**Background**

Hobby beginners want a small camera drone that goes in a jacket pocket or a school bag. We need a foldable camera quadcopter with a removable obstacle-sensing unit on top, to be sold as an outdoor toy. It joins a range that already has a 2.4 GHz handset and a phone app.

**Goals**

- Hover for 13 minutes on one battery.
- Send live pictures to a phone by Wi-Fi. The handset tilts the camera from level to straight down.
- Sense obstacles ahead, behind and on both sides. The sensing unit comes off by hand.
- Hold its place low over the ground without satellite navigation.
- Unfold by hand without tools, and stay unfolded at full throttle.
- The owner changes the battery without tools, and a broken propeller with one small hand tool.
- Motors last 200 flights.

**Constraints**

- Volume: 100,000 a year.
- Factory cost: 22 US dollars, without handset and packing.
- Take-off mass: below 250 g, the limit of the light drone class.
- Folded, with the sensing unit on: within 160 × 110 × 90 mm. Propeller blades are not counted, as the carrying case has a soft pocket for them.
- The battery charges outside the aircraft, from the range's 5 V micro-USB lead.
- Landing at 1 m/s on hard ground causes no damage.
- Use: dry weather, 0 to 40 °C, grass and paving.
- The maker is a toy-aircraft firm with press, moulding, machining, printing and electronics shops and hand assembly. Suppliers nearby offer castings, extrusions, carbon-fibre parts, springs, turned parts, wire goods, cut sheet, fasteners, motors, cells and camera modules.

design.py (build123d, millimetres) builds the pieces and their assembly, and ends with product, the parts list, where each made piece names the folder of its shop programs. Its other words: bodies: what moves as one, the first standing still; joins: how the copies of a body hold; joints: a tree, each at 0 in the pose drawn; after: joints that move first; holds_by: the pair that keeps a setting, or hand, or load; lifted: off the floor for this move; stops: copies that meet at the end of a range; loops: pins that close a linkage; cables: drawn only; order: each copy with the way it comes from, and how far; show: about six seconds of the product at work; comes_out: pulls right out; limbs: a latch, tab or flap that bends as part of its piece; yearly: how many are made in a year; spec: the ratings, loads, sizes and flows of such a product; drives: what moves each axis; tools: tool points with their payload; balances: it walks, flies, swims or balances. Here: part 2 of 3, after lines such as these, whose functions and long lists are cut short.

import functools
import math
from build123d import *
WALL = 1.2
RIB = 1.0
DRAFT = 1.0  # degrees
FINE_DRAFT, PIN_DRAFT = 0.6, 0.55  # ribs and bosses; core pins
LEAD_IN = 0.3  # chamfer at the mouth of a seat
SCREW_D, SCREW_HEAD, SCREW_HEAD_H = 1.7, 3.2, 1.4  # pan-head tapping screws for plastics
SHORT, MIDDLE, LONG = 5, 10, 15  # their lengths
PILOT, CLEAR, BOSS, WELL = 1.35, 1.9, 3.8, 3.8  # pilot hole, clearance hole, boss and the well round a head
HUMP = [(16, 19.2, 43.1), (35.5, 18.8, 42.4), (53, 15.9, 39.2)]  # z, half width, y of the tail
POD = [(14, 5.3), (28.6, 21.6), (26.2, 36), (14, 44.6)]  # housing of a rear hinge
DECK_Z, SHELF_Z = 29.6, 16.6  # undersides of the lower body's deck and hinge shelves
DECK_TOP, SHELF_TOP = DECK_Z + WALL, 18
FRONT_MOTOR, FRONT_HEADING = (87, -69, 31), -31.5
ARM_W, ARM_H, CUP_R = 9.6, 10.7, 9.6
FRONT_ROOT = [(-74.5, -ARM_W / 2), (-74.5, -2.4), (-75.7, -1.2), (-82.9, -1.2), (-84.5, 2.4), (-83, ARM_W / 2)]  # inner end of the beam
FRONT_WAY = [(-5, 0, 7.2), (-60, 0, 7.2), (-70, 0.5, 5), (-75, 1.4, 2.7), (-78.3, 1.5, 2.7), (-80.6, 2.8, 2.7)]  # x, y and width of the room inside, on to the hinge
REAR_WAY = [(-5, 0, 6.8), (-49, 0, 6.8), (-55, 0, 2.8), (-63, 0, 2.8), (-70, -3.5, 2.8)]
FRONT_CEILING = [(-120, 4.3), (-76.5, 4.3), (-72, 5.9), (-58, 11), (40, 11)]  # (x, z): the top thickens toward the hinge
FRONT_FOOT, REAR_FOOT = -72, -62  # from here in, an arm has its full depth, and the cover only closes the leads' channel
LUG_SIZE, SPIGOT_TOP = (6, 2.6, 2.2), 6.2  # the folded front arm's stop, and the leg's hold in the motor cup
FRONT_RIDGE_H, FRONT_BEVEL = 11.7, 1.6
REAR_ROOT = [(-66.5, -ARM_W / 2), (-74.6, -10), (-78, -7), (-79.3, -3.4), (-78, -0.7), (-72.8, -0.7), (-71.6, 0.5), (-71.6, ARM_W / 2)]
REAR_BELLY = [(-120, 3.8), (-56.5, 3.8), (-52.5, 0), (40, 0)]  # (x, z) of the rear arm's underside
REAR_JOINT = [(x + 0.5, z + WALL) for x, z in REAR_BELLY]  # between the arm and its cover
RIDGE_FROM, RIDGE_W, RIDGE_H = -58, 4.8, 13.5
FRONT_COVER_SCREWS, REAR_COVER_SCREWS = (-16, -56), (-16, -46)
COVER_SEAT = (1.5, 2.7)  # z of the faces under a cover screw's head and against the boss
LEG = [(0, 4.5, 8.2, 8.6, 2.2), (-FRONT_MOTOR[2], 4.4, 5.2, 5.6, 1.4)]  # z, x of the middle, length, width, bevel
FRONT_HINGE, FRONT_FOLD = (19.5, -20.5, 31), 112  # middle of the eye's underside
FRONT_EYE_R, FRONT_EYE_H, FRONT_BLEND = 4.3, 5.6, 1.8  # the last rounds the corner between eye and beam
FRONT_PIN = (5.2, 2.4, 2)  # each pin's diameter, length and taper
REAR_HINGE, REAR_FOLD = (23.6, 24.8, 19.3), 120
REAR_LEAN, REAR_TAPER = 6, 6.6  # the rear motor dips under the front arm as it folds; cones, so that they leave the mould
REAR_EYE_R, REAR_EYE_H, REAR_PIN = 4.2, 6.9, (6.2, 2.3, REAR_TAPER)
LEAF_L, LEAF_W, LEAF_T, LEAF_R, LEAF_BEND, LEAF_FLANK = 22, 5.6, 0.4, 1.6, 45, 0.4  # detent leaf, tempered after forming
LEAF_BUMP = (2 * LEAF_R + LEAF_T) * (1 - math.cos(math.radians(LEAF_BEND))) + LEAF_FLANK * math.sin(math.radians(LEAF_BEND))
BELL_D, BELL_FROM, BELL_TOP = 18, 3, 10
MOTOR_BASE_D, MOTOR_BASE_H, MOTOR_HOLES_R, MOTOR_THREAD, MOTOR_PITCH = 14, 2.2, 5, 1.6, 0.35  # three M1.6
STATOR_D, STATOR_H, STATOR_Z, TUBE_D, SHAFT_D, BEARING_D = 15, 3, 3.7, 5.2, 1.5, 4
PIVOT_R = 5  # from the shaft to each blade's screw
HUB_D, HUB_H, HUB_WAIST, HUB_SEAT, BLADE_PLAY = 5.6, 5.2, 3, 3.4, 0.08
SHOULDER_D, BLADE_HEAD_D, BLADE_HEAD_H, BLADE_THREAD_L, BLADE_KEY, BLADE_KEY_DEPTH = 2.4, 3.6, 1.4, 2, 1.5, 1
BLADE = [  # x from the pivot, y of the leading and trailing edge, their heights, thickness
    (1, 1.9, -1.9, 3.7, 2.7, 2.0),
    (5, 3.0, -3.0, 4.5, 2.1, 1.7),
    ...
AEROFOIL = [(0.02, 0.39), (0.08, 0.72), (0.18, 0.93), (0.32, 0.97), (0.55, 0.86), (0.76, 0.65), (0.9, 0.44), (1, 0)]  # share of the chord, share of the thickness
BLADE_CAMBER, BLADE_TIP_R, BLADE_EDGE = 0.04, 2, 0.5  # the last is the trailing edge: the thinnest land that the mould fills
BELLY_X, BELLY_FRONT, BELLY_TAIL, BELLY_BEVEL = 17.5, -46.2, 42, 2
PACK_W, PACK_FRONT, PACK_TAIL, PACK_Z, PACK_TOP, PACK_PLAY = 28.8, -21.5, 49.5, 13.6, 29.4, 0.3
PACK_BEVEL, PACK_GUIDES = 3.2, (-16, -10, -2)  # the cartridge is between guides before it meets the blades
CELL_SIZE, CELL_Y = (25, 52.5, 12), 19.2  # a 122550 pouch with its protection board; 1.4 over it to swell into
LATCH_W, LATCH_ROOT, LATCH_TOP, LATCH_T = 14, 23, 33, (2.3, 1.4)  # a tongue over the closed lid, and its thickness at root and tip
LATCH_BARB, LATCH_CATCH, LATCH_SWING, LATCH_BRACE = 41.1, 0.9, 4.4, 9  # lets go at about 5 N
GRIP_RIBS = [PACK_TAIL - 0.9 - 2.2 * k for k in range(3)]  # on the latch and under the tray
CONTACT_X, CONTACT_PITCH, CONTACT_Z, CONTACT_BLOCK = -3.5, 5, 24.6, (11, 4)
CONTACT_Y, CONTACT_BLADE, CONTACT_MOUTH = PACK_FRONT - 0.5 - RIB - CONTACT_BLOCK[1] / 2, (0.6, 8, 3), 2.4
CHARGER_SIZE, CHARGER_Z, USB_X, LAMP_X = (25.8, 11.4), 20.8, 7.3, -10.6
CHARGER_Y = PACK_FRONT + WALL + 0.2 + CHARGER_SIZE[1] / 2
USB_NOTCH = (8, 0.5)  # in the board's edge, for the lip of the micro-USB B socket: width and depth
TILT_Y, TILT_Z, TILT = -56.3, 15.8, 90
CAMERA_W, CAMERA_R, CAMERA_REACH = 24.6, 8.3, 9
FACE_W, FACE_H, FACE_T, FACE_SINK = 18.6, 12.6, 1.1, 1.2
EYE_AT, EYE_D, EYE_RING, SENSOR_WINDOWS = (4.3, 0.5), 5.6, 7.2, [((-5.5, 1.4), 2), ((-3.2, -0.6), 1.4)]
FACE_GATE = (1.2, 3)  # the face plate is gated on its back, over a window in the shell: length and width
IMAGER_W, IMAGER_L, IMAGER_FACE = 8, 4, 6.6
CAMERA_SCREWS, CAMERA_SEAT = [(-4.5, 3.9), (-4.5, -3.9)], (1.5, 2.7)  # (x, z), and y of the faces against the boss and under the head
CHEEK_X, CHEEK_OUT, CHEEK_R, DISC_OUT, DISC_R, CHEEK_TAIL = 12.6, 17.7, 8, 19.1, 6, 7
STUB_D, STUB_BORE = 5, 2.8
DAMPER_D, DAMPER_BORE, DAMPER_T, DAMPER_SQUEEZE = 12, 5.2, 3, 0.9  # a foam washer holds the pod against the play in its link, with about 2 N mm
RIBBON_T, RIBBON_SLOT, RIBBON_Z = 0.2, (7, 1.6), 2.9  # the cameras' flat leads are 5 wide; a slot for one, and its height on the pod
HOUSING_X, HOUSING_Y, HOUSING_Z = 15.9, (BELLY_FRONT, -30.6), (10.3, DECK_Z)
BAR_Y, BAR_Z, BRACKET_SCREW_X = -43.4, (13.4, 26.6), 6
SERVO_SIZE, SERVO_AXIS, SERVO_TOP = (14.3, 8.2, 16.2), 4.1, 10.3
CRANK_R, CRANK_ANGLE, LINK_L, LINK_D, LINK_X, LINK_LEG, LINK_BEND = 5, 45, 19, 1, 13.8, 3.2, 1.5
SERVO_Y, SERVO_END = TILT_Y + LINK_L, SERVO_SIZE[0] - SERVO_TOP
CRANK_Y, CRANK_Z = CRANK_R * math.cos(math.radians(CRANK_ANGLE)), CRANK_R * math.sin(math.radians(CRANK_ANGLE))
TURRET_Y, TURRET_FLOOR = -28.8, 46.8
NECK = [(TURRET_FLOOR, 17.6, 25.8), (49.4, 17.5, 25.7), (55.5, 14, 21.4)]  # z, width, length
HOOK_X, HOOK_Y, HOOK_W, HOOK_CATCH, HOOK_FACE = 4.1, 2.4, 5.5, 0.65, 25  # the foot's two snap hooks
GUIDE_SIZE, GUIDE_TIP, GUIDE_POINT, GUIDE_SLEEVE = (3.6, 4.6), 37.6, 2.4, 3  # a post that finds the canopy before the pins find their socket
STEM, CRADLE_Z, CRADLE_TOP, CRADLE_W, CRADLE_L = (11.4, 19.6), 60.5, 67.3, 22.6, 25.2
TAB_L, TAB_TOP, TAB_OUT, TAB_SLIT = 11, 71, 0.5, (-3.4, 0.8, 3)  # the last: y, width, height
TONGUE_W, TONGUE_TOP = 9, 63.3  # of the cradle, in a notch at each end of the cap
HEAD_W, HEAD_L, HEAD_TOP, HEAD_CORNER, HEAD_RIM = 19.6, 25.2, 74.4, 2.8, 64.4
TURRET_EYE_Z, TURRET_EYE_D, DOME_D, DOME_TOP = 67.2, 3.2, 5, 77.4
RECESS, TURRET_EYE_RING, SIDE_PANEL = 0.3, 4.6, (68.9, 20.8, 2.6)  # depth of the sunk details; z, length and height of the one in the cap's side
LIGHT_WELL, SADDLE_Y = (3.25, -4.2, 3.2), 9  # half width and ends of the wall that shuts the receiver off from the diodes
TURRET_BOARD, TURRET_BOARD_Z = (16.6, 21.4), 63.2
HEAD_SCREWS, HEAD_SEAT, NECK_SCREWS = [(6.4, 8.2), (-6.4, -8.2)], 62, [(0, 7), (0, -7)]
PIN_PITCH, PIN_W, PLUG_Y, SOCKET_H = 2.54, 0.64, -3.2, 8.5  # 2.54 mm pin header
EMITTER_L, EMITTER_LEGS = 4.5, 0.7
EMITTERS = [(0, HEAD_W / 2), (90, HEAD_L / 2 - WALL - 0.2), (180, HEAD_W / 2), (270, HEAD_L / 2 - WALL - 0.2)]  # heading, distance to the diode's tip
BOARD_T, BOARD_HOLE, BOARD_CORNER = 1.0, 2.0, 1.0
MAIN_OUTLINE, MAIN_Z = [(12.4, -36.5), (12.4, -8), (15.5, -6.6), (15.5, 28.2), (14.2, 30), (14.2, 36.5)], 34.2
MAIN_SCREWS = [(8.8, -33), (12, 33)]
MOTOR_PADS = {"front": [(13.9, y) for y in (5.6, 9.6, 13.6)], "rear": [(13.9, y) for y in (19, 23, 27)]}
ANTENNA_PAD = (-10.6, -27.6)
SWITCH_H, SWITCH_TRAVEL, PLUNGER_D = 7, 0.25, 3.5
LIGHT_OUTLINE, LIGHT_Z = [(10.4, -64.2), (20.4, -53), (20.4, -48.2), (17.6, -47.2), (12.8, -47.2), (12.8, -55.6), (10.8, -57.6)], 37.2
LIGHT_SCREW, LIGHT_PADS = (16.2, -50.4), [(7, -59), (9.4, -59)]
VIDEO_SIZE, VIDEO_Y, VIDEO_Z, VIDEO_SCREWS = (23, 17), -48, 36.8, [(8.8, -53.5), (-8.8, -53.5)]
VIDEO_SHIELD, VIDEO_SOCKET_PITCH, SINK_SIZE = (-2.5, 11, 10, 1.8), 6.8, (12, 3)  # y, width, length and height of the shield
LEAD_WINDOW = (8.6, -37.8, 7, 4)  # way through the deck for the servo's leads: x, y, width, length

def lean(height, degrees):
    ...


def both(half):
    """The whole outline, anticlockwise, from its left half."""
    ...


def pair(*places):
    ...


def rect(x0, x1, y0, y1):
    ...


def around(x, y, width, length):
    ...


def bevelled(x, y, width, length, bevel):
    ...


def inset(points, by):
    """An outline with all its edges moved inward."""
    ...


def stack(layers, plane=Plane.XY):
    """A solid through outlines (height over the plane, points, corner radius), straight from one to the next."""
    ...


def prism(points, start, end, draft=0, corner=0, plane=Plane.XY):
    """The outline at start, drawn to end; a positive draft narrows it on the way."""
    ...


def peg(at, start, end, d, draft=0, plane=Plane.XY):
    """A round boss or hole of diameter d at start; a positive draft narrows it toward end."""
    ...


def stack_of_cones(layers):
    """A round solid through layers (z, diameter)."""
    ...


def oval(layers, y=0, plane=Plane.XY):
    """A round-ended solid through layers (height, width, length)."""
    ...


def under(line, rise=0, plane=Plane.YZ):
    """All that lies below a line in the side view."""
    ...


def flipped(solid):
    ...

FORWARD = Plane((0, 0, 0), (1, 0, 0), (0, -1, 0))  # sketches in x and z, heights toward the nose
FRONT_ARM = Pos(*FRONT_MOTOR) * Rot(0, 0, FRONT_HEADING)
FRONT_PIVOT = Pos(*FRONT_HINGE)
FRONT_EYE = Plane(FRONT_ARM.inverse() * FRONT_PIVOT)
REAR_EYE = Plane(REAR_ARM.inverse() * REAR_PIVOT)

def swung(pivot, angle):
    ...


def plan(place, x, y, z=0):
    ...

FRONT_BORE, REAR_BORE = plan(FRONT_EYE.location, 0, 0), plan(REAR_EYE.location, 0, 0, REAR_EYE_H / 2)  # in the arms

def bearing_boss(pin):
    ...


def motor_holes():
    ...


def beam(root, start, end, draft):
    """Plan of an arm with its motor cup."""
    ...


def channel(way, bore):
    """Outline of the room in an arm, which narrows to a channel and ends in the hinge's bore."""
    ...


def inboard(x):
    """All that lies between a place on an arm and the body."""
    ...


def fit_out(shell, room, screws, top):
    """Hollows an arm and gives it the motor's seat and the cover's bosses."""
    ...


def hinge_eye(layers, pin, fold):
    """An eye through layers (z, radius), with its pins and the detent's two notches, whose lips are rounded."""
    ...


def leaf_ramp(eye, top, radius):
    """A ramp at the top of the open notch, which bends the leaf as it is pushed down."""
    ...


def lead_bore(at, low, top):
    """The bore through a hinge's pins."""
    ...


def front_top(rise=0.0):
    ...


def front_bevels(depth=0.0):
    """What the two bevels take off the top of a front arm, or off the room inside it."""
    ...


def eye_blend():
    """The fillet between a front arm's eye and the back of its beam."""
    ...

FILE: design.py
@functools.cache
def make_front_arm_left():
    with BuildPart() as shell:
        add(beam(FRONT_ROOT, WALL, FRONT_RIDGE_H, DRAFT))
        add(front_top(), mode=Mode.INTERSECT)
        add([*front_bevels(), peg((0, 0), ARM_H, 20, 2 * CUP_R + 0.1)], mode=Mode.SUBTRACT)
        add([beam(FRONT_ROOT, WALL, 0, DRAFT) & inboard(FRONT_FOOT), eye_blend()])
        add(peg((0, 0), FRONT_EYE_H, 12, bearing_boss(FRONT_PIN) + 0.4, -DRAFT, FRONT_EYE), mode=Mode.SUBTRACT)  # clears the canopy's bearing
        add(FRONT_EYE.location * hinge_eye([(0, FRONT_EYE_R), (WALL, FRONT_EYE_R), (FRONT_EYE_H, FRONT_EYE_R - 0.05)], FRONT_PIN, FRONT_FOLD))
    with BuildPart() as room:
        add(prism(inset(channel(FRONT_WAY, FRONT_BORE), -0.05), -3, FRONT_RIDGE_H, DRAFT) + peg((0, 0), 0, ARM_H, 2 * (CUP_R - WALL), DRAFT))
        add(front_top(-WALL - 0.1) & under(FRONT_CEILING, 0, FORWARD), mode=Mode.INTERSECT)
        add([*front_bevels(WALL), peg((0, 0), ARM_H - WALL, 20, 2 * (CUP_R + WALL), -DRAFT)], mode=Mode.SUBTRACT)
    with BuildPart() as arm:
        add(fit_out(shell.part, room.part, FRONT_COVER_SCREWS, FRONT_RIDGE_H))
        add([lead_bore(FRONT_BORE, -FRONT_PIN[1], FRONT_EYE_H + FRONT_PIN[1]), leaf_ramp(FRONT_EYE, FRONT_EYE_H, FRONT_EYE_R)], mode=Mode.SUBTRACT)
    return arm.part


def ridge(depth=0.0):
    slope = (ARM_W - RIDGE_W) / 2 / (RIDGE_H - ARM_H)
    low, top, x = ARM_H - 1.3 * depth, RIDGE_H - depth, ARM_W / 2 - 1.1 * depth
    half = RIDGE_W / 2 - depth * (math.hypot(1, slope) - slope)
    return stack([(low, rect(RIDGE_FROM + depth, -5, -x, x), 0), (top, rect(RIDGE_FROM + depth + 0.8, -5, -half, half), 0)])


def rear_top(rise=0.0):
    """All that lies under the top of the rear eye, which is square to the leaning hinge."""
    return prism(around(0, 0, 260, 260), -40, REAR_EYE_H + rise, plane=REAR_EYE)


REAR_EYE_TOP_R = REAR_EYE_R + lean(REAR_EYE_H, REAR_TAPER)
REAR_PIN_ENDS = [REAR_EYE.from_local_coords((0, 0, z)).Z for z in (-REAR_PIN[1], REAR_EYE_H + REAR_PIN[1])]


@functools.cache
def make_rear_arm_left():
    with BuildPart() as shell:
        add(beam(REAR_ROOT, ARM_H, 0, DRAFT))
        add(rear_top(), mode=Mode.INTERSECT)
        add(ridge() - peg((0, 0), 0, 20, 2 * CUP_R + 0.1))
        add([under(REAR_JOINT, 0, FORWARD) - inboard(REAR_FOOT), under(REAR_BELLY, 0, FORWARD)], mode=Mode.SUBTRACT)
        add(REAR_EYE.location * hinge_eye([(0, REAR_EYE_R), (REAR_EYE_H, REAR_EYE_TOP_R)], REAR_PIN, -REAR_FOLD))
    with BuildPart() as room:
        add(prism(channel(REAR_WAY, REAR_BORE), 0, ARM_H - WALL, FINE_DRAFT) + peg((0, 0), ARM_H - WALL, 0, 2 * (CUP_R - WALL - 0.2), -0.8))
        add(rear_top(-WALL - 0.2), mode=Mode.INTERSECT)
        add((ridge(WALL + 0.1) & prism(channel(REAR_WAY, REAR_BORE), 0, RIDGE_H, FINE_DRAFT)) - peg((0, 0), 0, 20, 2 * (CUP_R + WALL), -DRAFT) - inboard(RIDGE_FROM + 3.5))
    with BuildPart() as arm:
        add(fit_out(shell.part, room.part, REAR_COVER_SCREWS, RIDGE_H))
        add(peg((REAR_ROOT[-1][0] + 3, 1.9), 3, ARM_H - 1.6, 2.6, DRAFT), mode=Mode.SUBTRACT)  # cores the crank
        add([lead_bore(REAR_BORE, *REAR_PIN_ENDS), leaf_ramp(REAR_EYE, REAR_EYE_H, REAR_EYE_TOP_R)], mode=Mode.SUBTRACT)
    return arm.part


def cover_fittings(plate, screws):
    """Gives a cover its screw wells."""
    with BuildPart() as cover:
        add(plate)
        for x in screws:
            add(peg((x, 0), 0.5, COVER_SEAT[1], WELL + 2 * RIB))
            add([peg((x, 0), -1, COVER_SEAT[0], WELL), peg((x, 0), 0, 5, CLEAR)], mode=Mode.SUBTRACT)
    return cover.part


def tongue(way, bore, foot, low):
    """The strip of a cover that closes the leads' channel as far as the eye."""
    return (prism(inset(channel(way, bore), 0.15), low + WALL, low, DRAFT) & inboard(foot + 0.2)) - peg(bore, -1, 9, 2 * REAR_EYE_R + 1)


def spigot(top, radius):
    """The ring that holds a cover in its motor cup, open toward the arm for the leads."""
    ring = peg((0, 0), WALL - 0.1, top, 2 * radius, DRAFT) - peg((0, 0), 1, top + 1, 2 * (radius - RIB - 0.1), -FINE_DRAFT)
    return ring - prism(rect(-12, 0, -3.4, 3.4), 0, top + 1, -DRAFT)


def folded_stop():
    """The lug under a front arm that meets the rear hinge's housing."""
    length, width, tall = LUG_SIZE
    corner = Vector(*POD[1], FRONT_MOTOR[2]) - Vector(lean(FRONT_MOTOR[2] - tall - HUMP[0][0], DRAFT), 0)
    x, y, _ = Plane(swung(FRONT_PIVOT, FRONT_FOLD) * FRONT_ARM).to_local_coords(corner)
    return prism(around(x, y - width / 2 - 0.05, length, width), 0.3, -tall, DRAFT, 0.5)


def leg(depth=0.0):
    (top, *upper), (tip, *lower) = LEG
    return stack([(z, inset(bevelled(x, 0, length, width, bevel), depth), 0.8 - depth / 3) for z, (x, length, width, bevel) in ((top + (2 if depth else 0.5), upper), (tip + 1.5 * depth, lower))])


@functools.cache
def make_front_cover_left():
    with BuildPart() as plate:
        add(beam(FRONT_ROOT, WALL, 0, 3))
        add(inboard(FRONT_FOOT + 0.1), mode=Mode.SUBTRACT)
        add(tongue(FRONT_WAY, FRONT_BORE, FRONT_FOOT, 0))
        add(leg())
        add(leg(WALL) & peg((0, 0), 2, -40, 2 * (CUP_R - WALL - RIB - 0.2), FINE_DRAFT), mode=Mode.SUBTRACT)
        add([spigot(SPIGOT_TOP, CUP_R - WALL - 0.12), folded_stop()])
    return cover_fittings(plate.part, FRONT_COVER_SCREWS)


@functools.cache
def make_rear_cover_left():
    with BuildPart() as plate:
        add(beam(REAR_ROOT, ARM_H, -1, DRAFT))
        add(under(REAR_JOINT, 0, FORWARD), mode=Mode.INTERSECT)
        add(under(REAR_BELLY, 0, FORWARD), mode=Mode.SUBTRACT)
        add(inboard(REAR_FOOT + 0.1), mode=Mode.SUBTRACT)
        add(tongue(REAR_WAY, REAR_BORE, REAR_FOOT, REAR_BELLY[0][1]))
        add(spigot(2 * WALL, CUP_R - WALL - 0.25))
    return cover_fittings(plate.part, REAR_COVER_SCREWS)


def other_hand(part):
    with BuildPart() as mirrored:
        add(part)
        mirror(about=Plane.XZ, mode=Mode.REPLACE)
    return mirrored.part


def make_front_arm_right():
    return other_hand(make_front_arm_left())


def make_rear_arm_right():
    return other_hand(make_rear_arm_left())


def make_front_cover_right():
    return other_hand(make_front_cover_left())


def make_rear_cover_right():
    return other_hand(make_rear_cover_left())


def make_detent_leaf():
    """A strip with a round nose in its middle, toward +y."""
    a, radius = math.radians(LEAF_BEND), LEAF_R + LEAF_T / 2
    crest = Vector(0, LEAF_BUMP - LEAF_T / 2)
    shoulder = crest + Vector(radius * math.sin(a), -radius * (1 - math.cos(a)))
    knee = shoulder + Vector(math.cos(a), -math.sin(a)) * LEAF_FLANK
    heel = Vector(knee.X + radius * math.sin(a), -LEAF_T / 2)
    with BuildPart() as leaf:
        with BuildSketch():
            with BuildLine():
                TangentArc(crest, shoulder, tangent=(1, 0))
                Line(shoulder, knee)
                TangentArc(knee, heel, tangent=knee - shoulder)
                Line(heel, (LEAF_L / 2, heel.Y))
                mirror(about=Plane.YZ)
            trace(line_width=LEAF_T)
        extrude(amount=LEAF_W / 2, both=True)
    return leaf.part


def make_motor_base():
    with BuildPart() as base:
        with BuildSketch():
            Circle(MOTOR_BASE_D / 2)
            with PolarLocations(MOTOR_BASE_D / 2, 3, 60):
                Circle(2.9, mode=Mode.SUBTRACT)
            with Locations(*motor_holes()):
                Circle(MOTOR_THREAD / 2, mode=Mode.SUBTRACT)
        extrude(amount=MOTOR_BASE_H)
        add(peg((0, 0), 0, STATOR_Z + STATOR_H, TUBE_D))
        add(peg((0, 0), 0, BELL_TOP, BEARING_D), mode=Mode.SUBTRACT)
    return base.part


def make_motor_bearings():
    """Two 681X bearings, 1.5 x 4 x 2, with the spacer between them."""
    with BuildPart() as bearings:
        add(peg((0, 0), 1, STATOR_Z + STATOR_H, BEARING_D))
        add(peg((0, 0), 3, STATOR_Z + STATOR_H - 2, BEARING_D + 1) - peg((0, 0), 0, 9, 2.4), mode=Mode.SUBTRACT)
        add(peg((0, 0), 0, BELL_TOP, SHAFT_D + 0.03), mode=Mode.SUBTRACT)
    return bearings.part


def make_motor_stator():
    with BuildPart() as stator:
        with BuildSketch(Plane.XY.offset(STATOR_Z)):
            Circle(STATOR_D / 2)
            Circle(STATOR_D / 2 - 0.6, mode=Mode.SUBTRACT)
            with PolarLocations(STATOR_D / 2, 9, 20):
                Rectangle(2, 1.1, mode=Mode.SUBTRACT)
            Circle(TUBE_D / 2 + 1)
            Circle(TUBE_D / 2, mode=Mode.SUBTRACT)
            with PolarLocations(5.2, 9):
                Rectangle(3.8, 1.2)
        extrude(amount=STATOR_H)
        with PolarLocations(5.3, 9):  # the coils
            with Locations((0, 0, STATOR_Z + STATOR_H / 2)):
                Box(2.6, 2.6, STATOR_H + 1.6)
    return stator.part


def make_motor_bell():
    with BuildPart() as bell:
        add(peg((0, 0), BELL_FROM, BELL_TOP, BELL_D))
        chamfer(bell.edges().group_by(Axis.Z)[-1], 0.4)
        add(peg((0, 0), 0, BELL_TOP - 1.1, BELL_D - 1.2), mode=Mode.SUBTRACT)
        with BuildSketch(Plane.XY.offset(BELL_TOP)) as windows:
            Circle(BELL_D / 2 - 1.3)
            Circle(2.2, mode=Mode.SUBTRACT)
            Rectangle(BELL_D, 3.4, mode=Mode.SUBTRACT)
            Rectangle(1.6, BELL_D, mode=Mode.SUBTRACT)
        extrude(amount=-1.1, mode=Mode.SUBTRACT)
        add(peg((0, 0), 0.2, BELL_TOP + 0.6, SHAFT_D))
        add([peg((0, 0), STATOR_Z + STATOR_H + 0.05, BELL_TOP, 2.6), peg((0, 0), 0.6, 0.95, 2.8)])  # hub and retaining clip
        for x in (PIVOT_R, -PIVOT_R):
            add(peg((x, 0), BELL_TOP - 2.2, BELL_TOP, 3.2))
            add(peg((x, 0), BELL_TOP - 3, BELL_TOP, MOTOR_THREAD), mode=Mode.SUBTRACT)
    return bell.part


def make_motor_magnets():
    with BuildPart() as magnets:
        with BuildSketch(Plane.XY.offset(BELL_FROM + 0.2)):
            Circle(BELL_D / 2 - 0.6)
            Circle(STATOR_D / 2 + 0.2, mode=Mode.SUBTRACT)
            with PolarLocations(STATOR_D / 2, 12):
                Rectangle(1.4, 0.6, mode=Mode.SUBTRACT)
        extrude(amount=STATOR_H + 1)
    return magnets.part


def camber(row, along, rise=0.0):
    """A point (y, z) of a blade's camber line, from 0 at the leading edge to 1 at the trailing edge."""
    x, lead, trail, high, low, thick = row
    return lead + (trail - lead) * along, high + (low - high) * along + 4 * BLADE_CAMBER * (lead - trail) * along * (1 - along) + rise


@functools.cache
def make_blade_ccw():
    with BuildPart() as blade:
        for row in BLADE:
            thick = row[5]
            edge = max(BLADE_EDGE, thick - 1.1)  # blunter at the root, for strength
            upper, lower = ([camber(row, along, way * (thick * share + edge * along**2) / 2) for along, share in AEROFOIL] for way in (1, -1))
            with BuildSketch(Plane.YZ.offset(row[0])):
                with BuildLine():
                    Spline(*reversed(upper), camber(row, 0), *lower)
                    Line(lower[-1], upper[-1])
                make_face()
        loft()
        tip, lead, trail = BLADE[-1][:3]
        add(prism([(-9, -20), (tip - 20, -20), (tip - 0.1, trail + 0.4), (tip - 0.1, lead - 0.2), (tip - 20, 20), (-9, 20)], -5, 9, corner=BLADE_TIP_R), mode=Mode.INTERSECT)
        add(stack_of_cones([(BLADE_PLAY, HUB_D - 0.1), (HUB_WAIST, HUB_D), (HUB_H, HUB_D - 0.1)]))
        add([peg((0, 0), -1, 9, SHOULDER_D + 2 * BLADE_PLAY), peg((0, 0), HUB_SEAT, 9, BLADE_HEAD_D + 0.2)], mode=Mode.SUBTRACT)
    return blade.part


def make_blade_cw():
    return other_hand(make_blade_ccw())


def blade_screw_layers(shank=MOTOR_THREAD):
    seat = HUB_SEAT + BLADE_PLAY
    top = seat + BLADE_HEAD_H
    return [(-BLADE_THREAD_L, shank - 0.3), (0.2 - BLADE_THREAD_L, shank), (0, shank), (0, SHOULDER_D), (seat, SHOULDER_D), (seat, BLADE_HEAD_D), (top - 0.25, BLADE_HEAD_D), (top, BLADE_HEAD_D - 0.5)]


def make_blade_screw():
    """Shoulder screw M1.6; the shoulder seats on the bell and leaves the blade free."""
    layers = blade_screw_layers()
    with BuildPart() as screw:
        add(stack_of_cones(layers))
        with BuildSketch(Plane.XY.offset(layers[-1][0])):
            RegularPolygon(BLADE_KEY / 2, 6, major_radius=False)
        extrude(amount=-BLADE_KEY_DEPTH, mode=Mode.SUBTRACT)
    return screw.part


def pan_screw(d, length, head_h, point):
    with BuildPart() as screw:
        add(stack_of_cones([(-length, point[0]), (point[1] - length, d), (0, d), (0, SCREW_HEAD), (0.55 * head_h, SCREW_HEAD), (head_h, 2.1)]))
        for width, across in ((1.7, 0.4), (0.4, 1.7)):
            add(prism(around(0, 0, width, across), head_h - 0.7, head_h), mode=Mode.SUBTRACT)
    return screw.part


def make_tapping_screw(length):
    return pan_screw(SCREW_D, length, SCREW_HEAD_H, (0.3, 1.36))


def make_motor_screw():
    return pan_screw(MOTOR_THREAD, 3, 1.3, (1.2, 0.2))


# ---- Camera: the pod is drawn round its tilt axis, the bracket in place
def camera_front_shape(depth=0.0):
    width, tall = CAMERA_W - 2 * depth, 2 * (CAMERA_R - depth)
    layers = [(-0.01 if depth else 0, around(0, 0, width, tall), 0.5), (CAMERA_REACH - 1.6 - depth / 1.5, around(0, 0, width - 0.6, tall - 0.4), 3.2 - depth)]
    if not depth:
        layers.append((CAMERA_REACH, around(0, 0, FACE_W + 2.4, FACE_H + 2.2), 2.8))
    return stack(layers, FORWARD)


def camera_back_shape(depth=0.0):
    half = CAMERA_W / 2 - depth
    return peg((0, 0), -half, half, 2 * (CAMERA_R - depth), plane=Plane.YZ) & prism(rect(-half, half, -10, 10), 0.01 if depth else 0, -10, DRAFT, plane=FORWARD)


def stub_holes():
    return peg((0, 0), -15, 15, STUB_D + 0.2, plane=Plane.YZ) - prism(rect(-10, 10, -5, 5), -5, 5)


def crank_hole():
    return peg((CRANK_Y, CRANK_Z), -10, -40, LINK_D + 0.1, plane=Plane.YZ)


def make_camera_front():
    with BuildPart() as shell:
        add(camera_front_shape())
        add(camera_front_shape(WALL), mode=Mode.SUBTRACT)
        add(prism(around(0, 0, FACE_W + 0.2, FACE_H + 0.2), CAMERA_REACH - FACE_SINK, CAMERA_REACH + 1, corner=1.9, plane=FORWARD), mode=Mode.SUBTRACT)
        scar = around((FACE_GATE[0] - FACE_W) / 2 + 0.6, 0, FACE_GATE[0] + 1.2, FACE_GATE[1] + 1)
        add(prism(scar, IMAGER_FACE - 0.1, CAMERA_REACH, corner=0.5, plane=FORWARD), mode=Mode.SUBTRACT)
        pocket = around(*EYE_AT, IMAGER_W + 0.2, IMAGER_W + 0.2)
        add(prism(inset(pocket, -WALL), IMAGER_FACE - 2.5, IMAGER_FACE + 0.2, corner=WALL, plane=FORWARD) - prism(pocket, 0, IMAGER_FACE, plane=FORWARD))
        add(peg(EYE_AT, IMAGER_FACE - 1, 12, EYE_D + 0.2, plane=FORWARD), mode=Mode.SUBTRACT)
        for at in CAMERA_SCREWS:
            add(peg(at, -CAMERA_SEAT[0], IMAGER_FACE + 0.2, BOSS - 0.2, -FINE_DRAFT, FORWARD))
            add(peg(at, -2, IMAGER_FACE - 0.5, PILOT, plane=FORWARD), mode=Mode.SUBTRACT)
        add(stub_holes(), mode=Mode.SUBTRACT)
    return shell.part


def make_camera_back():
    with BuildPart() as shell:
        add(camera_back_shape())
        add(camera_back_shape(WALL), mode=Mode.SUBTRACT)
        for at in CAMERA_SCREWS:  # sockets that locate the front shell's bosses
            add(peg(at, -0.7, -9, WELL + 2 * RIB, -FINE_DRAFT, FORWARD) & camera_back_shape(WALL / 2))
            add([peg(at, 0, -CAMERA_SEAT[0], BOSS, plane=FORWARD), peg(at, -CAMERA_SEAT[1], -10, WELL, -FINE_DRAFT, FORWARD), peg(at, 0, -5, CLEAR, plane=FORWARD)], mode=Mode.SUBTRACT)
        add(peg((EYE_AT[0], EYE_AT[1] - 1), IMAGER_FACE - IMAGER_L - 0.05, WALL - CAMERA_R, 1.8, -FINE_DRAFT, FORWARD))  # holds the camera in its pocket
        add([stub_holes(), crank_hole()], mode=Mode.SUBTRACT)
        add(prism(around(EYE_AT[0], RIBBON_Z, *RIBBON_SLOT), -4, -10, corner=0.5, plane=FORWARD), mode=Mode.SUBTRACT)  # way for the camera's flat lead
    return shell.part


def make_face_plate():
    with BuildPart() as plate:
        with BuildSketch():
            RectangleRounded(FACE_W, FACE_H, 1.8)
            with Locations(EYE_AT):
                Circle(EYE_D / 2 + 0.05, mode=Mode.SUBTRACT)
            for at, d in SENSOR_WINDOWS:
                with Locations(at):
                    Circle(d / 2, mode=Mode.SUBTRACT)
        extrude(amount=FACE_T)
        add(peg(EYE_AT, FACE_T, FACE_T + 0.2, EYE_RING) - peg(EYE_AT, FACE_T - 0.2, FACE_T + 0.3, EYE_D, -35))
    return plate.part


def make_camera_module(width, length, lens, reach):
    """Sensor and lens holder behind z = 0, the lens barrel ahead of it."""
    with BuildPart() as camera:
        add(prism(around(0, 0, width, width), 0, -length, corner=0.3))
        add(stack_of_cones([(0, lens), (reach - 0.2, lens), (reach, lens - 0.4), (reach, lens - 1.4), (reach - 0.6, lens - 3)]))
        with Locations((0, 0, reach - 1.7)):
            Sphere(1.4)
    return camera.part


def cheek_shape(depth=0.0):
    """A left cheek and the end of the servo housing behind it; with a depth, the room inside."""
    start = CHEEK_X - (1 if depth else 0)
    axis, side = (TILT_Y, TILT_Z), Plane.YZ
    with BuildPart() as cheek:
        add(peg(axis, start, CHEEK_OUT - depth, 2 * (CHEEK_R - depth), DRAFT, side))
        if not depth:
            chamfer(cheek.edges().group_by(Axis.X)[-1], 0.6)
        add(peg(axis, CHEEK_OUT - depth - 0.5, DISC_OUT - depth, 2 * (DISC_R - depth), 4, side))
        if not depth:
            chamfer(cheek.edges().group_by(Axis.X)[-1], 0.4)
        add(prism(rect(TILT_Y, BELLY_FRONT - 0.1 - depth, TILT_Z - CHEEK_TAIL + depth, TILT_Z + CHEEK_TAIL - depth), start, CHEEK_OUT - 0.7 - depth, DRAFT, plane=side))
        add(prism(inset(rect(*HOUSING_Y, *HOUSING_Z), depth), start, HOUSING_X - depth, FINE_DRAFT, 0.3, side))
        add(prism(rect(BELLY_FRONT - 3, BELLY_FRONT + 3, HOUSING_Z[0] + 0.2 + depth, TILT_Z + CHEEK_TAIL - 0.1 - depth), start, HOUSING_X - 0.1 - depth, FINE_DRAFT, plane=side))
    return cheek.part


def cheek_shell():
    with BuildPart() as cheek:
        add(cheek_shape())
        add(cheek_shape(WALL), mode=Mode.SUBTRACT)
        add(peg((TILT_Y, TILT_Z), CAMERA_W / 2 - WALL - 0.5, DISC_OUT - 0.6, STUB_D, -0.5, Plane.YZ))  # stub axle
        add(peg((TILT_Y, TILT_Z), 0, DISC_OUT - WALL, STUB_BORE + 0.2, 0.5, Plane.YZ), mode=Mode.SUBTRACT)
    return cheek.part


def bracket_holes():
    """The pilot holes and the way for the leads in the top of the bracket."""
    pilots = [peg(at, DECK_Z + 9, DECK_TOP - SHORT - 0.6, PILOT) for at in pair((BRACKET_SCREW_X, BAR_Y))]
    return [*pilots, prism(around(*LEAD_WINDOW), DECK_Z - 1.6, DECK_Z + 9, corner=0.5)]


def make_camera_bracket():
    """The left cheek with the servo's pocket."""
    rear, (low, top), (lower, upper), side = HOUSING_Y[1], HOUSING_Z, BAR_Z, Plane.YZ
    wall, ahead, behind = WALL + 0.15, BAR_Y - BOSS / 2, BAR_Y + BOSS / 2
    pocket = [(ahead, low), (rear, low), (rear, top), (ahead, top), (ahead, upper - 2), (behind, upper - 2), (behind, top - wall), (rear - wall, top - wall), (rear - wall, low + wall), (behind, low + wall), (behind, lower + 2), (ahead, lower + 2)]
    guides = [rect(SERVO_Y + SERVO_SIZE[1] / 2 + 0.05, rear - 0.6, z - 0.7, z + 0.7) for z in (14.4, 25.4)]
    stops = [rect(SERVO_Y - 0.6, SERVO_Y + 0.6, low + 0.6, 15), rect(SERVO_Y + 2, rear - 0.6, 20.4, 21.6)]
    with BuildPart() as bracket:
        add(cheek_shell())
        for k in range(6):  # ribs that back the foam washer
            rib = prism(rect(STUB_D / 2 - 0.5, CHEEK_R - WALL / 2, -RIB / 2, RIB / 2), CAMERA_W / 2 + DAMPER_T - DAMPER_SQUEEZE, DISC_OUT, -FINE_DRAFT, plane=side)
            add((Pos(0, TILT_Y, TILT_Z) * Rot(60 * k + 30, 0, 0) * rib) & cheek_shape(WALL / 2))
        for outlines, end in (([pocket], -CHEEK_X), (guides, 2 - SERVO_TOP), (stops, SERVO_END + 0.05)):
            for outline in outlines:
                add([prism(outline, CHEEK_X, end, 0.5, plane=side), prism(outline, CHEEK_X, CHEEK_OUT, plane=side) & cheek_shape(WALL / 2)])
        for z in BAR_Z:
            add(peg((BAR_Y, z), -CHEEK_X, SHORT - CHEEK_X - WALL + 0.8, PILOT, plane=side), mode=Mode.SUBTRACT)
        add(bracket_holes(), mode=Mode.SUBTRACT)
    return bracket.part


def make_camera_cheek():
    """The right cheek, which closes the servo's pocket."""
    side = Plane.YZ
    with BuildPart() as cheek:
        add(cheek_shell())
        for z in BAR_Z:
            add(peg((BAR_Y, z), CHEEK_X, CHEEK_OUT, WELL + 2 * RIB + 0.4, plane=side) & cheek_shape(WALL / 2))
            add([peg((BAR_Y, z), CHEEK_X + WALL, 20, WELL - 0.3, plane=side), peg((BAR_Y, z), 10, 20, CLEAR, plane=side)], mode=Mode.SUBTRACT)
        shoulder = peg((TILT_Y, TILT_Z), CAMERA_W / 2 + 0.02, DISC_OUT - 0.6, STUB_D + 2 * RIB, -FINE_DRAFT, side) - peg((TILT_Y, TILT_Z), 0, 30, STUB_D - 1, plane=side)
        add(shoulder & prism(rect(0, 30, -70, 0), 0, TILT_Z + STUB_D / 2 - 0.6))  # the foam presses the pod on this; the link passes over it
        add(peg((SERVO_Y, 25), SERVO_TOP + 0.05, HOUSING_X - 0.6, 2.4, -FINE_DRAFT, side))  # holds the servo in its pocket
        add(prism(rect(TILT_Y + 4.4, TILT_Y + 4.4 + WALL, TILT_Z + 2, TILT_Z + CHEEK_TAIL - 0.7), LINK_X + LINK_D / 2 + 0.2, CHEEK_OUT - 0.9, plane=side))  # keeps the link in
        mirror(about=Plane.YZ, mode=Mode.REPLACE)
    return cheek.part


def make_tilt_damper():
    """A washer of soft foam on the left axle; it is drawn unsqueezed, into the ribs behind it."""
    with BuildPart() as washer:
        with BuildSketch():
            Circle(DAMPER_D / 2)
            Circle(DAMPER_BORE / 2, mode=Mode.SUBTRACT)
        extrude(amount=DAMPER_T)
    return washer.part


def make_servo_case():
    length, thick, tall = SERVO_SIZE
    with BuildPart() as case:
        add(prism(rect(-thick / 2, thick / 2, -SERVO_AXIS, tall - SERVO_AXIS), -SERVO_TOP, SERVO_END, corner=0.5, plane=Plane.YZ))
        add(peg((0, 0), -SERVO_TOP, 3 - SERVO_TOP, 3.06, plane=Plane.YZ), mode=Mode.SUBTRACT)
    return case.part


def make_servo_horn():
    """The servo's output shaft with the horn and its screw."""
    with BuildPart() as horn:
        add(peg((0, 0), 2.95 - SERVO_TOP, -1 - SERVO_TOP, 3, plane=Plane.YZ))
        with BuildSketch(Plane.YZ.offset(-CAMERA_W / 2)):
            Circle(2.3)
            SlotCenterPoint((CRANK_Y / 2, CRANK_Z / 2), (CRANK_Y, CRANK_Z), 2.8)
        extrude(amount=WALL)
        add(peg((0, 0), -CAMERA_W / 2, -CAMERA_W / 2 - 0.7, 2.6, plane=Plane.YZ))
        add(crank_hole(), mode=Mode.SUBTRACT)
    return horn.part


def make_tilt_link():
    """A wire bent to a U, from the pod's crank to the servo's horn."""
    with BuildPart() as link:
        with BuildLine() as path:
            FilletPolyline((LINK_LEG, 0), (0, 0), (0, LINK_L), (LINK_LEG, LINK_L), radius=LINK_BEND)
        with BuildSketch(Plane.YZ.offset(LINK_LEG)):
            Circle(LINK_D / 2)
        sweep(path=path.wire())
    return link.part


# ---- Battery cartridge
PACK = both([(PACK_W / 2, PACK_FRONT), (PACK_W / 2, PACK_TAIL - PACK_BEVEL), (PACK_W / 2 - PACK_BEVEL, PACK_TAIL)])
LID_Z = PACK_TOP - WALL


def pack_openings():
    """The flared mouths of the battery socket, that of the micro-USB B socket, and the charge lamp's window."""
    inner, tall = -PACK_FRONT - WALL - 0.4, CONTACT_BLADE[2] + 0.8
    usb = prism(around(USB_X, CHARGER_Z + BOARD_T + 1.3, 8.2, 3.4), inner, 50, corner=0.4, plane=FORWARD)
    layers = [(inner, 1.4), (-PACK_FRONT - 0.6, 1.4), (-PACK_FRONT, CONTACT_MOUTH + 0.1), (50, CONTACT_MOUTH + 0.1)]
    mouths = [stack([(y, around(CONTACT_X + x, CONTACT_Z, width, tall + (width - 1.4) / 2), 0.4) for y, width in layers], FORWARD) for x, _ in contact_pins()]
    return [usb, *mouths, peg((LAMP_X, CHARGER_Z + BOARD_T + 0.5), inner, 50, 1.6, plane=FORWARD)]


def latch_gap():
    """The room under the latch's tongue, which a slide leaves toward the tail."""
    root, tip = (LATCH_TOP - thick for thick in LATCH_T)
    reach = 1.5 * (PACK_TAIL - LATCH_ROOT)
    side = [(LATCH_ROOT, PACK_TOP + 0.3), (LATCH_ROOT + reach, PACK_TOP - 0.1), (LATCH_ROOT + reach, root + 1.5 * (tip - root)), (LATCH_ROOT, root)]
    return prism(side, -LATCH_W / 2 - 0.1, LATCH_W / 2 + 0.1, corner=0.4, plane=Plane.YZ)

def make_battery_tray():
    with BuildPart() as tray:
        add(prism(PACK, LID_Z, PACK_Z, FINE_DRAFT, 1.6))
        add(prism(inset(PACK, WALL - 0.1), LID_Z + 0.01, PACK_Z + WALL, FINE_DRAFT, 0.6), mode=Mode.SUBTRACT)
        behind = CHARGER_Y + CHARGER_SIZE[1] / 2 + 0.1
        for side in (1, -1):
            add(prism(rect(side * 11.6, side * 13.8, CHARGER_Y - 4, CHARGER_Y - 4 + RIB), CHARGER_Z, PACK_Z + 0.6, -FINE_DRAFT))
            add(prism(rect(side * 11.6, side * 13.8, behind - 2, behind + 0.2), CHARGER_Z, PACK_Z + 0.6, -FINE_DRAFT))
            add(prism(rect(side * 9.5, side * 13.8, behind, behind + 0.9), CHARGER_Z + 3, PACK_Z + 0.6, -0.5))  # backs the board against the plugs
            add(prism(rect(side * 6, side * (6 + RIB), CELL_Y + CELL_SIZE[1] / 2 + 0.6, PACK_TAIL - 0.7), LID_Z - 3, PACK_Z + 0.6, -FINE_DRAFT))  # the cell's stop
        for y in GRIP_RIBS:
            add(prism(around(0, y, 18, WALL - 0.1), PACK_Z + 0.5, PACK_Z - 1.6, DRAFT, 0.4))
        add(pack_openings(), mode=Mode.SUBTRACT)
    return tray.part


def make_battery_lid():
    with BuildPart() as lid:
        add(prism(PACK, LID_Z, PACK_TOP, 3, 1.6))
        for side in (1, -1):
            x = PACK_W / 2 - WALL
            add(prism(rect(side * x, side * (x - RIB), PACK_FRONT + WALL, PACK_FRONT + 12), LID_Z + 0.3, LID_Z - 1))  # tongues that locate it
            add(prism(rect(side * x, side * (x - RIB), PACK_TAIL - PACK_BEVEL - 6, PACK_TAIL - PACK_BEVEL - 1), LID_Z + 0.3, LID_Z - 1))
            add(peg((side * 11.4, CHARGER_Y + 4), CHARGER_Z + BOARD_T + 0.05, LID_Z + 0.3, 1.8, -FINE_DRAFT))  # holds the board down
        foot, heel, top = PACK_TOP - 0.2, LATCH_ROOT - LATCH_T[0], LATCH_TOP + 0.2 + LATCH_CATCH
        latch = [(heel - 0.1, foot), (PACK_TAIL - 0.2, foot), (PACK_TAIL - 0.3, LATCH_TOP), (LATCH_BARB, LATCH_TOP), (LATCH_BARB, top), (LATCH_BARB - 0.6, top), (LATCH_BARB - 3.6, LATCH_TOP), (heel, LATCH_TOP)]
        add(prism(latch, -10, 10, plane=Plane.YZ) & prism(around(0, 30, LATCH_W, 60), foot, top, FINE_DRAFT))
        brace = prism([(LATCH_ROOT - LATCH_BRACE, foot), (heel + 0.5, foot), (heel + 0.5, LATCH_TOP - 0.2), (heel, LATCH_TOP - 0.2), (LATCH_ROOT - LATCH_BRACE, PACK_TOP + 0.9)], -10, 10, plane=Plane.YZ)
        for x in (-1, 0, 1):
            add(brace & prism(around(x * (LATCH_W / 2 - WALL), 20, WALL, 30), foot, top, FINE_DRAFT))
        for y in GRIP_RIBS:
            add(prism(around(0, y, LATCH_W - 1, RIB), LATCH_TOP - 0.3, LATCH_TOP + 0.8, DRAFT, 0.4))
        add(latch_gap(), mode=Mode.SUBTRACT)
    return lid.part


def make_cell():
    width, length, thick = CELL_SIZE
    with BuildPart() as cell:
        Box(width, length, thick, align=(Align.CENTER, Align.CENTER, Align.MIN))
        fillet(cell.edges().filter_by(Axis.Y), 2.5)
    return cell.part


def contact_pins(y=0.0):
    return [(way * CONTACT_PITCH / 2, y) for way in (1, -1)]


def make_contact_block():
    """Two-blade battery plug; it hangs under the main board, whose underside is z = 0."""
    thick, length, tall = CONTACT_BLADE
    with BuildPart() as block:
        add(prism(around(0, 0, *CONTACT_BLOCK), 0, CONTACT_Z - MAIN_Z - 2.6, corner=0.4))
        for x, y in contact_pins():
            root, z = CONTACT_BLOCK[1] / 2, CONTACT_Z - MAIN_Z
            add(stack([(-y, around(x, z, thick - less, tall - 2 * less), 0) for y, less in ((root, 0), (root + length - 0.8, 0), (root + length, 0.35))], FORWARD))
            add(peg((x, y), 0, BOARD_T + 0.8, 1.5))
    return block.part


def make_battery_socket():
    with BuildPart() as socket:
        add(prism(around(0, 0, 9.6, 7), 0, 5.4, corner=0.4))
        for x, y in contact_pins():
            add(prism(around(x, -1, CONTACT_BLADE[0] + 0.04, 6), 1, 4.6), mode=Mode.SUBTRACT)
            add(stack([(3.5, around(x, 2.8, 1.6, 4.2), 0), (2.9, around(x, 2.8, CONTACT_BLADE[0], 3.5), 0)], FORWARD), mode=Mode.SUBTRACT)
            add(peg((x, 2.4), 0, -BOARD_T - 0.8, 1.5))
    return socket.part


# ---- Turret
def hook():
    """The left snap hook: a long lead-in, and under the canopy's wall a sloping face, which lets go at a pull."""
    top, catch, tip = NECK[-1][0], TURRET_FLOOR - WALL, HOOK_X - HOOK_CATCH
    barb = [(HOOK_X + 0.1, catch + lean(0.1, HOOK_FACE)), (tip, catch - lean(HOOK_CATCH, HOOK_FACE)), (tip, catch - 0.7), (HOOK_X + 0.2, catch - 2)]
    side = [(HOOK_X + 0.2, top), *barb, (HOOK_X + RIB + 0.1, catch - 2), (HOOK_X + RIB + 0.3, top)]
    return prism(side, -10, 10, plane=FORWARD) & prism(rect(0, 10, HOOK_Y - HOOK_W / 2, HOOK_Y + HOOK_W / 2), catch - 2, top, FINE_DRAFT)


def hook_window(top):
    """The way by which the mould reaches the left hook's barb."""
    low, inner, outer = TURRET_FLOOR - WALL - HOOK_CATCH - 0.1, HOOK_X - HOOK_CATCH - 0.1, HOOK_X + RIB - 0.4
    return stack([(z, inset(rect(inner, outer, HOOK_Y - HOOK_W / 2 - 0.5, HOOK_Y + HOOK_W / 2 + 0.5), -lean(z - low, 3)), 0) for z in (low, top)])


def make_turret_foot():
    top, width, length = NECK[-1]
    with BuildPart() as foot:
        add(oval([(z, across - 0.2 * (z < top), along - 0.2 * (z < top)) for z, across, along in NECK]))
        add(oval([*[(z - 0.01, across - 2 * WALL - 0.2, along - 2 * WALL - 0.2) for z, across, along in NECK[:-1]], (top - WALL, width - 1.8, length - 1.8)]), mode=Mode.SUBTRACT)
        add(prism(around(0, PLUG_Y, 3 * PIN_PITCH + 0.3, PIN_PITCH + 0.3), top - 2, top + 1), mode=Mode.SUBTRACT)
        for at in NECK_SCREWS:
            add(peg(at, top - 2, top + 1, CLEAR), mode=Mode.SUBTRACT)
        add([hook_window(top + 1), flipped(hook_window(top + 1))], mode=Mode.SUBTRACT)
        add([hook(), flipped(hook())])
        for wide, long in ((GUIDE_SIZE[0], WALL), (WALL, GUIDE_SIZE[1])):  # the cross-shaped guide post
            layers = [(z, inset(around(0, HOOK_Y, wide, long), (TURRET_FLOOR - z) * math.tan(math.radians(PIN_DRAFT))), 0) for z in (top - WALL / 2, GUIDE_TIP + GUIDE_POINT)]
            add(stack([*layers, (GUIDE_TIP, around(0, HOOK_Y, *[0.95 + 0.2 * (size > WALL) for size in (wide, long)]), 0)]))
    return foot.part


def turret_eye(heading, face):
    """An eye with the sunk ring round it, in a wall whose outside is at face."""
    plane, at = Plane.YZ.rotated((0, 0, heading)), (0, TURRET_EYE_Z)
    return peg(at, face - 2.2, 45, TURRET_EYE_D, plane=plane) + peg(at, face - RECESS, 45, TURRET_EYE_RING, plane=plane)


def cradle_eyes():
    """The eye in each side tab, and the slit beside it."""
    y, width, tall = TAB_SLIT
    face = CRADLE_W / 2 + TAB_OUT - 0.05
    left = [turret_eye(0, face), prism(around(y, TURRET_EYE_Z, width, tall), face - RECESS, 45, corner=0.3, plane=Plane.YZ)]
    return left, [flipped(cut) for cut in left]


def cap_eyes():
    """What is cut from the left, the tail, the right and the nose of the cap. A side has a sunk panel, and a notch that comes down over its diode."""
    z, length, tall = SIDE_PANEL
    notch = peg((0, TURRET_EYE_Z), 8, 45, TURRET_EYE_D, plane=Plane.YZ) + prism(rect(-TURRET_EYE_D / 2, TURRET_EYE_D / 2, HEAD_RIM, TURRET_EYE_Z), 8, 45, plane=Plane.YZ)
    left = notch + prism(around(0, z, length, tall), HEAD_W / 2 - RECESS, 45, corner=0.5, plane=Plane.YZ)
    face = HEAD_L / 2 - lean(TURRET_EYE_Z - CRADLE_Z, DRAFT) + 0.02
    return [left, turret_eye(90, face), flipped(left), turret_eye(270, face)]


def head_section(width, low, top, draft):
    """Section of the turret's head, with the width at its rim; a positive draft narrows it upward."""
    return both([(width / 2 + lean(HEAD_RIM - low, draft), low), (width / 2 - lean(top - HEAD_RIM, draft), top)])


def make_turret_cradle():
    neck, inner = NECK[-1][0], HEAD_W + 0.3
    with BuildPart() as cradle:
        add(prism(head_section(CRADLE_W, CRADLE_Z, 80, 0), -CRADLE_L / 2, CRADLE_L / 2, corner=HEAD_CORNER + WALL, plane=FORWARD))
        outline = [(-20, CRADLE_TOP), (-TAB_L / 2 - 0.8, CRADLE_TOP), (-TAB_L / 2, TAB_TOP), (TAB_L / 2, TAB_TOP), (TAB_L / 2 + 0.8, CRADLE_TOP), (20, CRADLE_TOP)]
        add(under(outline), mode=Mode.INTERSECT)
        add(stack([(z, around(0, 0, CRADLE_W + 2 * out, length), 0) for z, out, length in ((HEAD_RIM, 0.1, TAB_L - 3), (HEAD_RIM + 1, TAB_OUT, TAB_L - 1), (TAB_TOP - 0.4, TAB_OUT - 0.1, TAB_L - 1.2))]))
        add(prism(head_section(inner, CRADLE_Z + WALL, 80, -DRAFT), -20, 20, corner=HEAD_CORNER, plane=FORWARD), mode=Mode.SUBTRACT)
        add(oval([(neck, *STEM), (CRADLE_Z + 0.3, STEM[0] + 0.2, STEM[1] + 0.2)]))
        add(oval([(neck - 0.01, STEM[0] - 2 * WALL, STEM[1] - 2 * WALL), (CRADLE_Z, STEM[0] - 2 * WALL - 0.2, STEM[1] - 2 * WALL - 0.2)]), mode=Mode.SUBTRACT)
        for at in NECK_SCREWS:
            add(peg(at, neck, CRADLE_Z + 0.3, BOSS, -FINE_DRAFT))
            add(peg(at, neck - 1, CRADLE_Z, PILOT), mode=Mode.SUBTRACT)
        for at in HEAD_SCREWS:
            add(peg(at, CRADLE_Z + 1, TURRET_BOARD_Z, BOSS + 1.6))
            add([peg(at, CRADLE_Z - 0.01, HEAD_SEAT, WELL - 0.3), peg(at, CRADLE_Z, 70, CLEAR)], mode=Mode.SUBTRACT)
        add(prism(around(0, PLUG_Y, 3 * PIN_PITCH + 0.3, PIN_PITCH + 0.3), neck, CRADLE_Z + 2), mode=Mode.SUBTRACT)
        for way in (1, -1):
            add(prism(rect(-TONGUE_W / 2, TONGUE_W / 2, way * (CRADLE_L / 2 - WALL), way * CRADLE_L / 2), CRADLE_Z + WALL / 2, TONGUE_TOP))
        add([cut for side in cradle_eyes() for cut in side], mode=Mode.SUBTRACT)
    return cradle.part


def head_shape(depth=0.0):
    section = head_section(HEAD_W - 2 * depth, CRADLE_Z + WALL + 0.1 - 6 * depth, HEAD_TOP - depth, DRAFT)
    ends = prism(rect(-20, 20, depth - HEAD_L / 2, HEAD_L / 2 - depth), CRADLE_Z, HEAD_TOP + 1, DRAFT)
    return prism(section, -20, 20, corner=HEAD_CORNER - depth, plane=FORWARD) & ends


def make_turret_cap():
    with BuildPart() as cap:
        add(head_shape())
        chamfer([e for face in cap.faces().sort_by(Axis.Y)[:: len(cap.faces()) - 1] for e in face.edges()], 0.4)
        add(head_shape(WALL) & prism(around(0, 0, HEAD_W - 2 * (WALL + RECESS) + 0.2, 40), CRADLE_Z, HEAD_TOP, FINE_DRAFT), mode=Mode.SUBTRACT)
        add(prism(rect(-20, 20, WALL - HEAD_L / 2 + 0.03, HEAD_L / 2 - WALL - 0.03), CRADLE_Z, HEAD_RIM), mode=Mode.SUBTRACT)  # the sides end inside the cradle
        for at in HEAD_SCREWS:
            web = prism(rect(at[0], math.copysign(HEAD_W / 2, at[0]), at[1] - 1.2, at[1] + 1.2), HEAD_RIM, HEAD_TOP, -FINE_DRAFT)
            add((peg(at, TURRET_BOARD_Z + BOARD_T, HEAD_TOP, BOSS - 0.2, -FINE_DRAFT) + web) & head_shape(WALL / 2))
            add(peg(at, TURRET_BOARD_Z + BOARD_T - 0.1, HEAD_TOP - WALL, PILOT + 0.04, PIN_DRAFT), mode=Mode.SUBTRACT)
        half, ahead, behind = LIGHT_WELL
        well, board_top = rect(-half, half, ahead, behind), TURRET_BOARD_Z + BOARD_T + 0.05
        add(prism(inset(well, -RIB), board_top, HEAD_TOP - WALL / 2, -PIN_DRAFT, 1.4) - prism(well, board_top, HEAD_TOP, PIN_DRAFT, 0.4))
        for y in (SADDLE_Y, -SADDLE_Y):  # saddles that aim the front and rear diodes
            saddle = prism(around(0, y, TURRET_EYE_D + 2 * WALL, WALL), TURRET_EYE_Z - 1.2, HEAD_TOP - WALL / 2, -FINE_DRAFT)
            add(saddle - oval([(-20, TURRET_EYE_D, 8), (20, TURRET_EYE_D, 8)], TURRET_EYE_Z + TURRET_EYE_D / 2 - 4, FORWARD))
        add(prism(around(0, 0, TONGUE_W + 0.2, 40), CRADLE_Z, TONGUE_TOP + 0.1), mode=Mode.SUBTRACT)
        add(stack_of_cones([(HEAD_TOP - WALL - 0.01, DOME_D + 0.2 + 2 * LEAD_IN), (HEAD_TOP - WALL + LEAD_IN, DOME_D + 0.2), (HEAD_TOP + 1, DOME_D + 0.2)]), mode=Mode.SUBTRACT)
        add(cap_eyes(), mode=Mode.SUBTRACT)
    return cap.part


def emitter_base(reach):
    return reach - EMITTER_L


def emitter_pins():
    return [plan(Rot(0, 0, heading), emitter_base(reach) - EMITTER_LEGS, way * PIN_PITCH / 2) for heading, reach in EMITTERS for way in (1, -1)]


def make_emitter():
    """A 3 mm infrared diode that looks along +x, with its legs bent down through the board."""
    drop = TURRET_EYE_Z - TURRET_BOARD_Z + 0.8
    with BuildPart() as diode:
        add([peg((0, 0), 0, 1, 3.8, plane=Plane.YZ), peg((0, 0), 0, EMITTER_L - 1.5, 3, plane=Plane.YZ)])
        with Locations((EMITTER_L - 1.5, 0, 0)):
            Sphere(1.49)
        for way in (1, -1):
            add(prism(rect(-EMITTER_LEGS, 0.2, way * PIN_PITCH / 2 - 0.22, way * PIN_PITCH / 2 + 0.22), -0.22, 0.22))
            add(prism(around(-EMITTER_LEGS, way * PIN_PITCH / 2, 0.44, 0.44), 0.22, -drop))
    return diode.part


RECEIVER_PINS = [(0, k * PIN_PITCH / 2) for k in (-1, 0, 1)]


def make_receiver():
    """Infrared receiver in a 5 mm dome, on three long legs."""
    base = HEAD_TOP - WALL - 2
    with BuildPart() as receiver:
        add([peg((0, 0), base, base + 1, DOME_D + 0.8), peg((0, 0), base, DOME_TOP - DOME_D / 2, DOME_D)])
        with Locations((0, 0, DOME_TOP - DOME_D / 2)):
            Sphere(DOME_D / 2 - 0.01)
        for at in RECEIVER_PINS:
            add(prism(around(*at, 0.4, 0.4), base, TURRET_BOARD_Z - 0.8))
    return receiver.part


def header_pins(y=0.0):
    return [(k * PIN_PITCH, y) for k in (-1, 0, 1)]


def make_turret_plug():
    with BuildPart() as plug:
        for z in (TURRET_BOARD_Z, MAIN_Z + BOARD_T + SOCKET_H + 2.7):
            add(prism(around(0, 0, 3 * PIN_PITCH, PIN_PITCH), z, z - 2.5, corner=0.3))
        for at in header_pins():
            add(prism(around(*at, PIN_W, PIN_W), MAIN_Z + BOARD_T + SOCKET_H - 5.5, TURRET_BOARD_Z + BOARD_T + 0.7))
    return plug.part


def make_turret_socket():
    with BuildPart() as socket:
        add(prism(around(0, 0, 3 * PIN_PITCH, 2.5), 0, SOCKET_H))
        for at in header_pins():
            add(prism(around(*at, PIN_W + 0.02, PIN_W + 0.02), 2, SOCKET_H), mode=Mode.SUBTRACT)
            add(prism(around(*at, 1.4, 1.4), SOCKET_H, SOCKET_H - 0.4, 45), mode=Mode.SUBTRACT)
            add(prism(around(*at, 0.6, 0.25), 0, -3))
    return socket.part


# ---- Boards and what stands on them
def board(outline, holes):
    with BuildPart() as bare:
        add(prism(outline, 0, BOARD_T, corner=BOARD_CORNER))
        for d, places in holes:
            add([peg(at, 0, BOARD_T, d) for at in places], mode=Mode.SUBTRACT)
    return bare.part


CONTACT_HOLES = [(CONTACT_X + x, y) for x, y in contact_pins(CONTACT_Y)]
SOCKET_Y = PACK_FRONT + WALL + 0.3 + 3.5
SOCKET_HOLES = [(CONTACT_X + x, y) for x, y in contact_pins(SOCKET_Y + 2.4 - CHARGER_Y)]
CELL_PADS = [(x, 3.8) for x, y in SOCKET_HOLES]
THERMISTOR_PAD = (-9, 4)
WIRE_HOLE, POWER_HOLE, CELL_HOLE, HEADER_HOLE, EMITTER_HOLE, RECEIVER_HOLE = 1.0, 1.7, 1.6, 1.0, 0.8, 0.65


def make_main_board():
    wires = pair(*MOTOR_PADS["front"], *MOTOR_PADS["rear"])
    return board(both(MAIN_OUTLINE), [(BOARD_HOLE, pair(*MAIN_SCREWS)), (POWER_HOLE, CONTACT_HOLES), (HEADER_HOLE, [*header_pins(TURRET_Y + PLUG_Y), ANTENNA_PAD]), (WIRE_HOLE, wires)])


def make_light_board():
    return board(both(LIGHT_OUTLINE), [(BOARD_HOLE, pair(LIGHT_SCREW)), (WIRE_HOLE, LIGHT_PADS)])


def make_turret_board():
    return board(around(0, 0, *TURRET_BOARD), [(BOARD_HOLE, HEAD_SCREWS), (HEADER_HOLE, header_pins(PLUG_Y)), (EMITTER_HOLE, emitter_pins()), (RECEIVER_HOLE, RECEIVER_PINS)])


def make_charging_board():
    width, depth = USB_NOTCH
    with BuildPart() as bare:
        add(board(around(0, 0, *CHARGER_SIZE), [(POWER_HOLE, SOCKET_HOLES), (CELL_HOLE, CELL_PADS), (HEADER_HOLE, [THERMISTOR_PAD])]))
        with BuildSketch():
            with Locations((USB_X, -CHARGER_SIZE[1] / 2)):
                SlotOverall(width, 2 * depth)
        extrude(amount=BOARD_T, mode=Mode.SUBTRACT)
    return bare.part


def make_video_module():
    with BuildPart() as module:
        add(board(around(0, 0, *VIDEO_SIZE), [(BOARD_HOLE, [(x, y - VIDEO_Y) for x, y in VIDEO_SCREWS])]))
        add(prism(around(0, *VIDEO_SHIELD[:3]), BOARD_T, BOARD_T + VIDEO_SHIELD[3], corner=0.5))
        for k in (-1, 0, 1):  # lead sockets
            add(prism(around(k * VIDEO_SOCKET_PITCH, 6, 6, 3.4), BOARD_T, BOARD_T + 1.8))
    return module.part


def make_heat_sink():
    """Extruded, with its fins along the draught from the chin."""
    width, tall = SINK_SIZE
    with BuildPart() as sink:
        Box(width, width, tall, align=(Align.CENTER, Align.CENTER, Align.MIN))
        with BuildSketch(Plane.XY.offset(tall)):
            with GridLocations(2.25, 0, 5, 1):
                Rectangle(1.5, width)
        extrude(amount=0.9 - tall, mode=Mode.SUBTRACT)
    return sink.part


def make_switch_body():
    with BuildPart() as body:
        add(prism(around(0, 0, 6, 6), 0, 3.5))
        for x in (2.25, -2.25):
            add(prism(around(x, 0, 0.7, 9), 0, 0.3))
        add(peg((0, 0), 2.7 - SWITCH_TRAVEL, 4, 3.6), mode=Mode.SUBTRACT)
    return body.part


def make_switch_plunger():
    return stack_of_cones([(2.7, PLUNGER_D), (SWITCH_H - 0.15, PLUNGER_D), (SWITCH_H, PLUNGER_D - 0.3)])
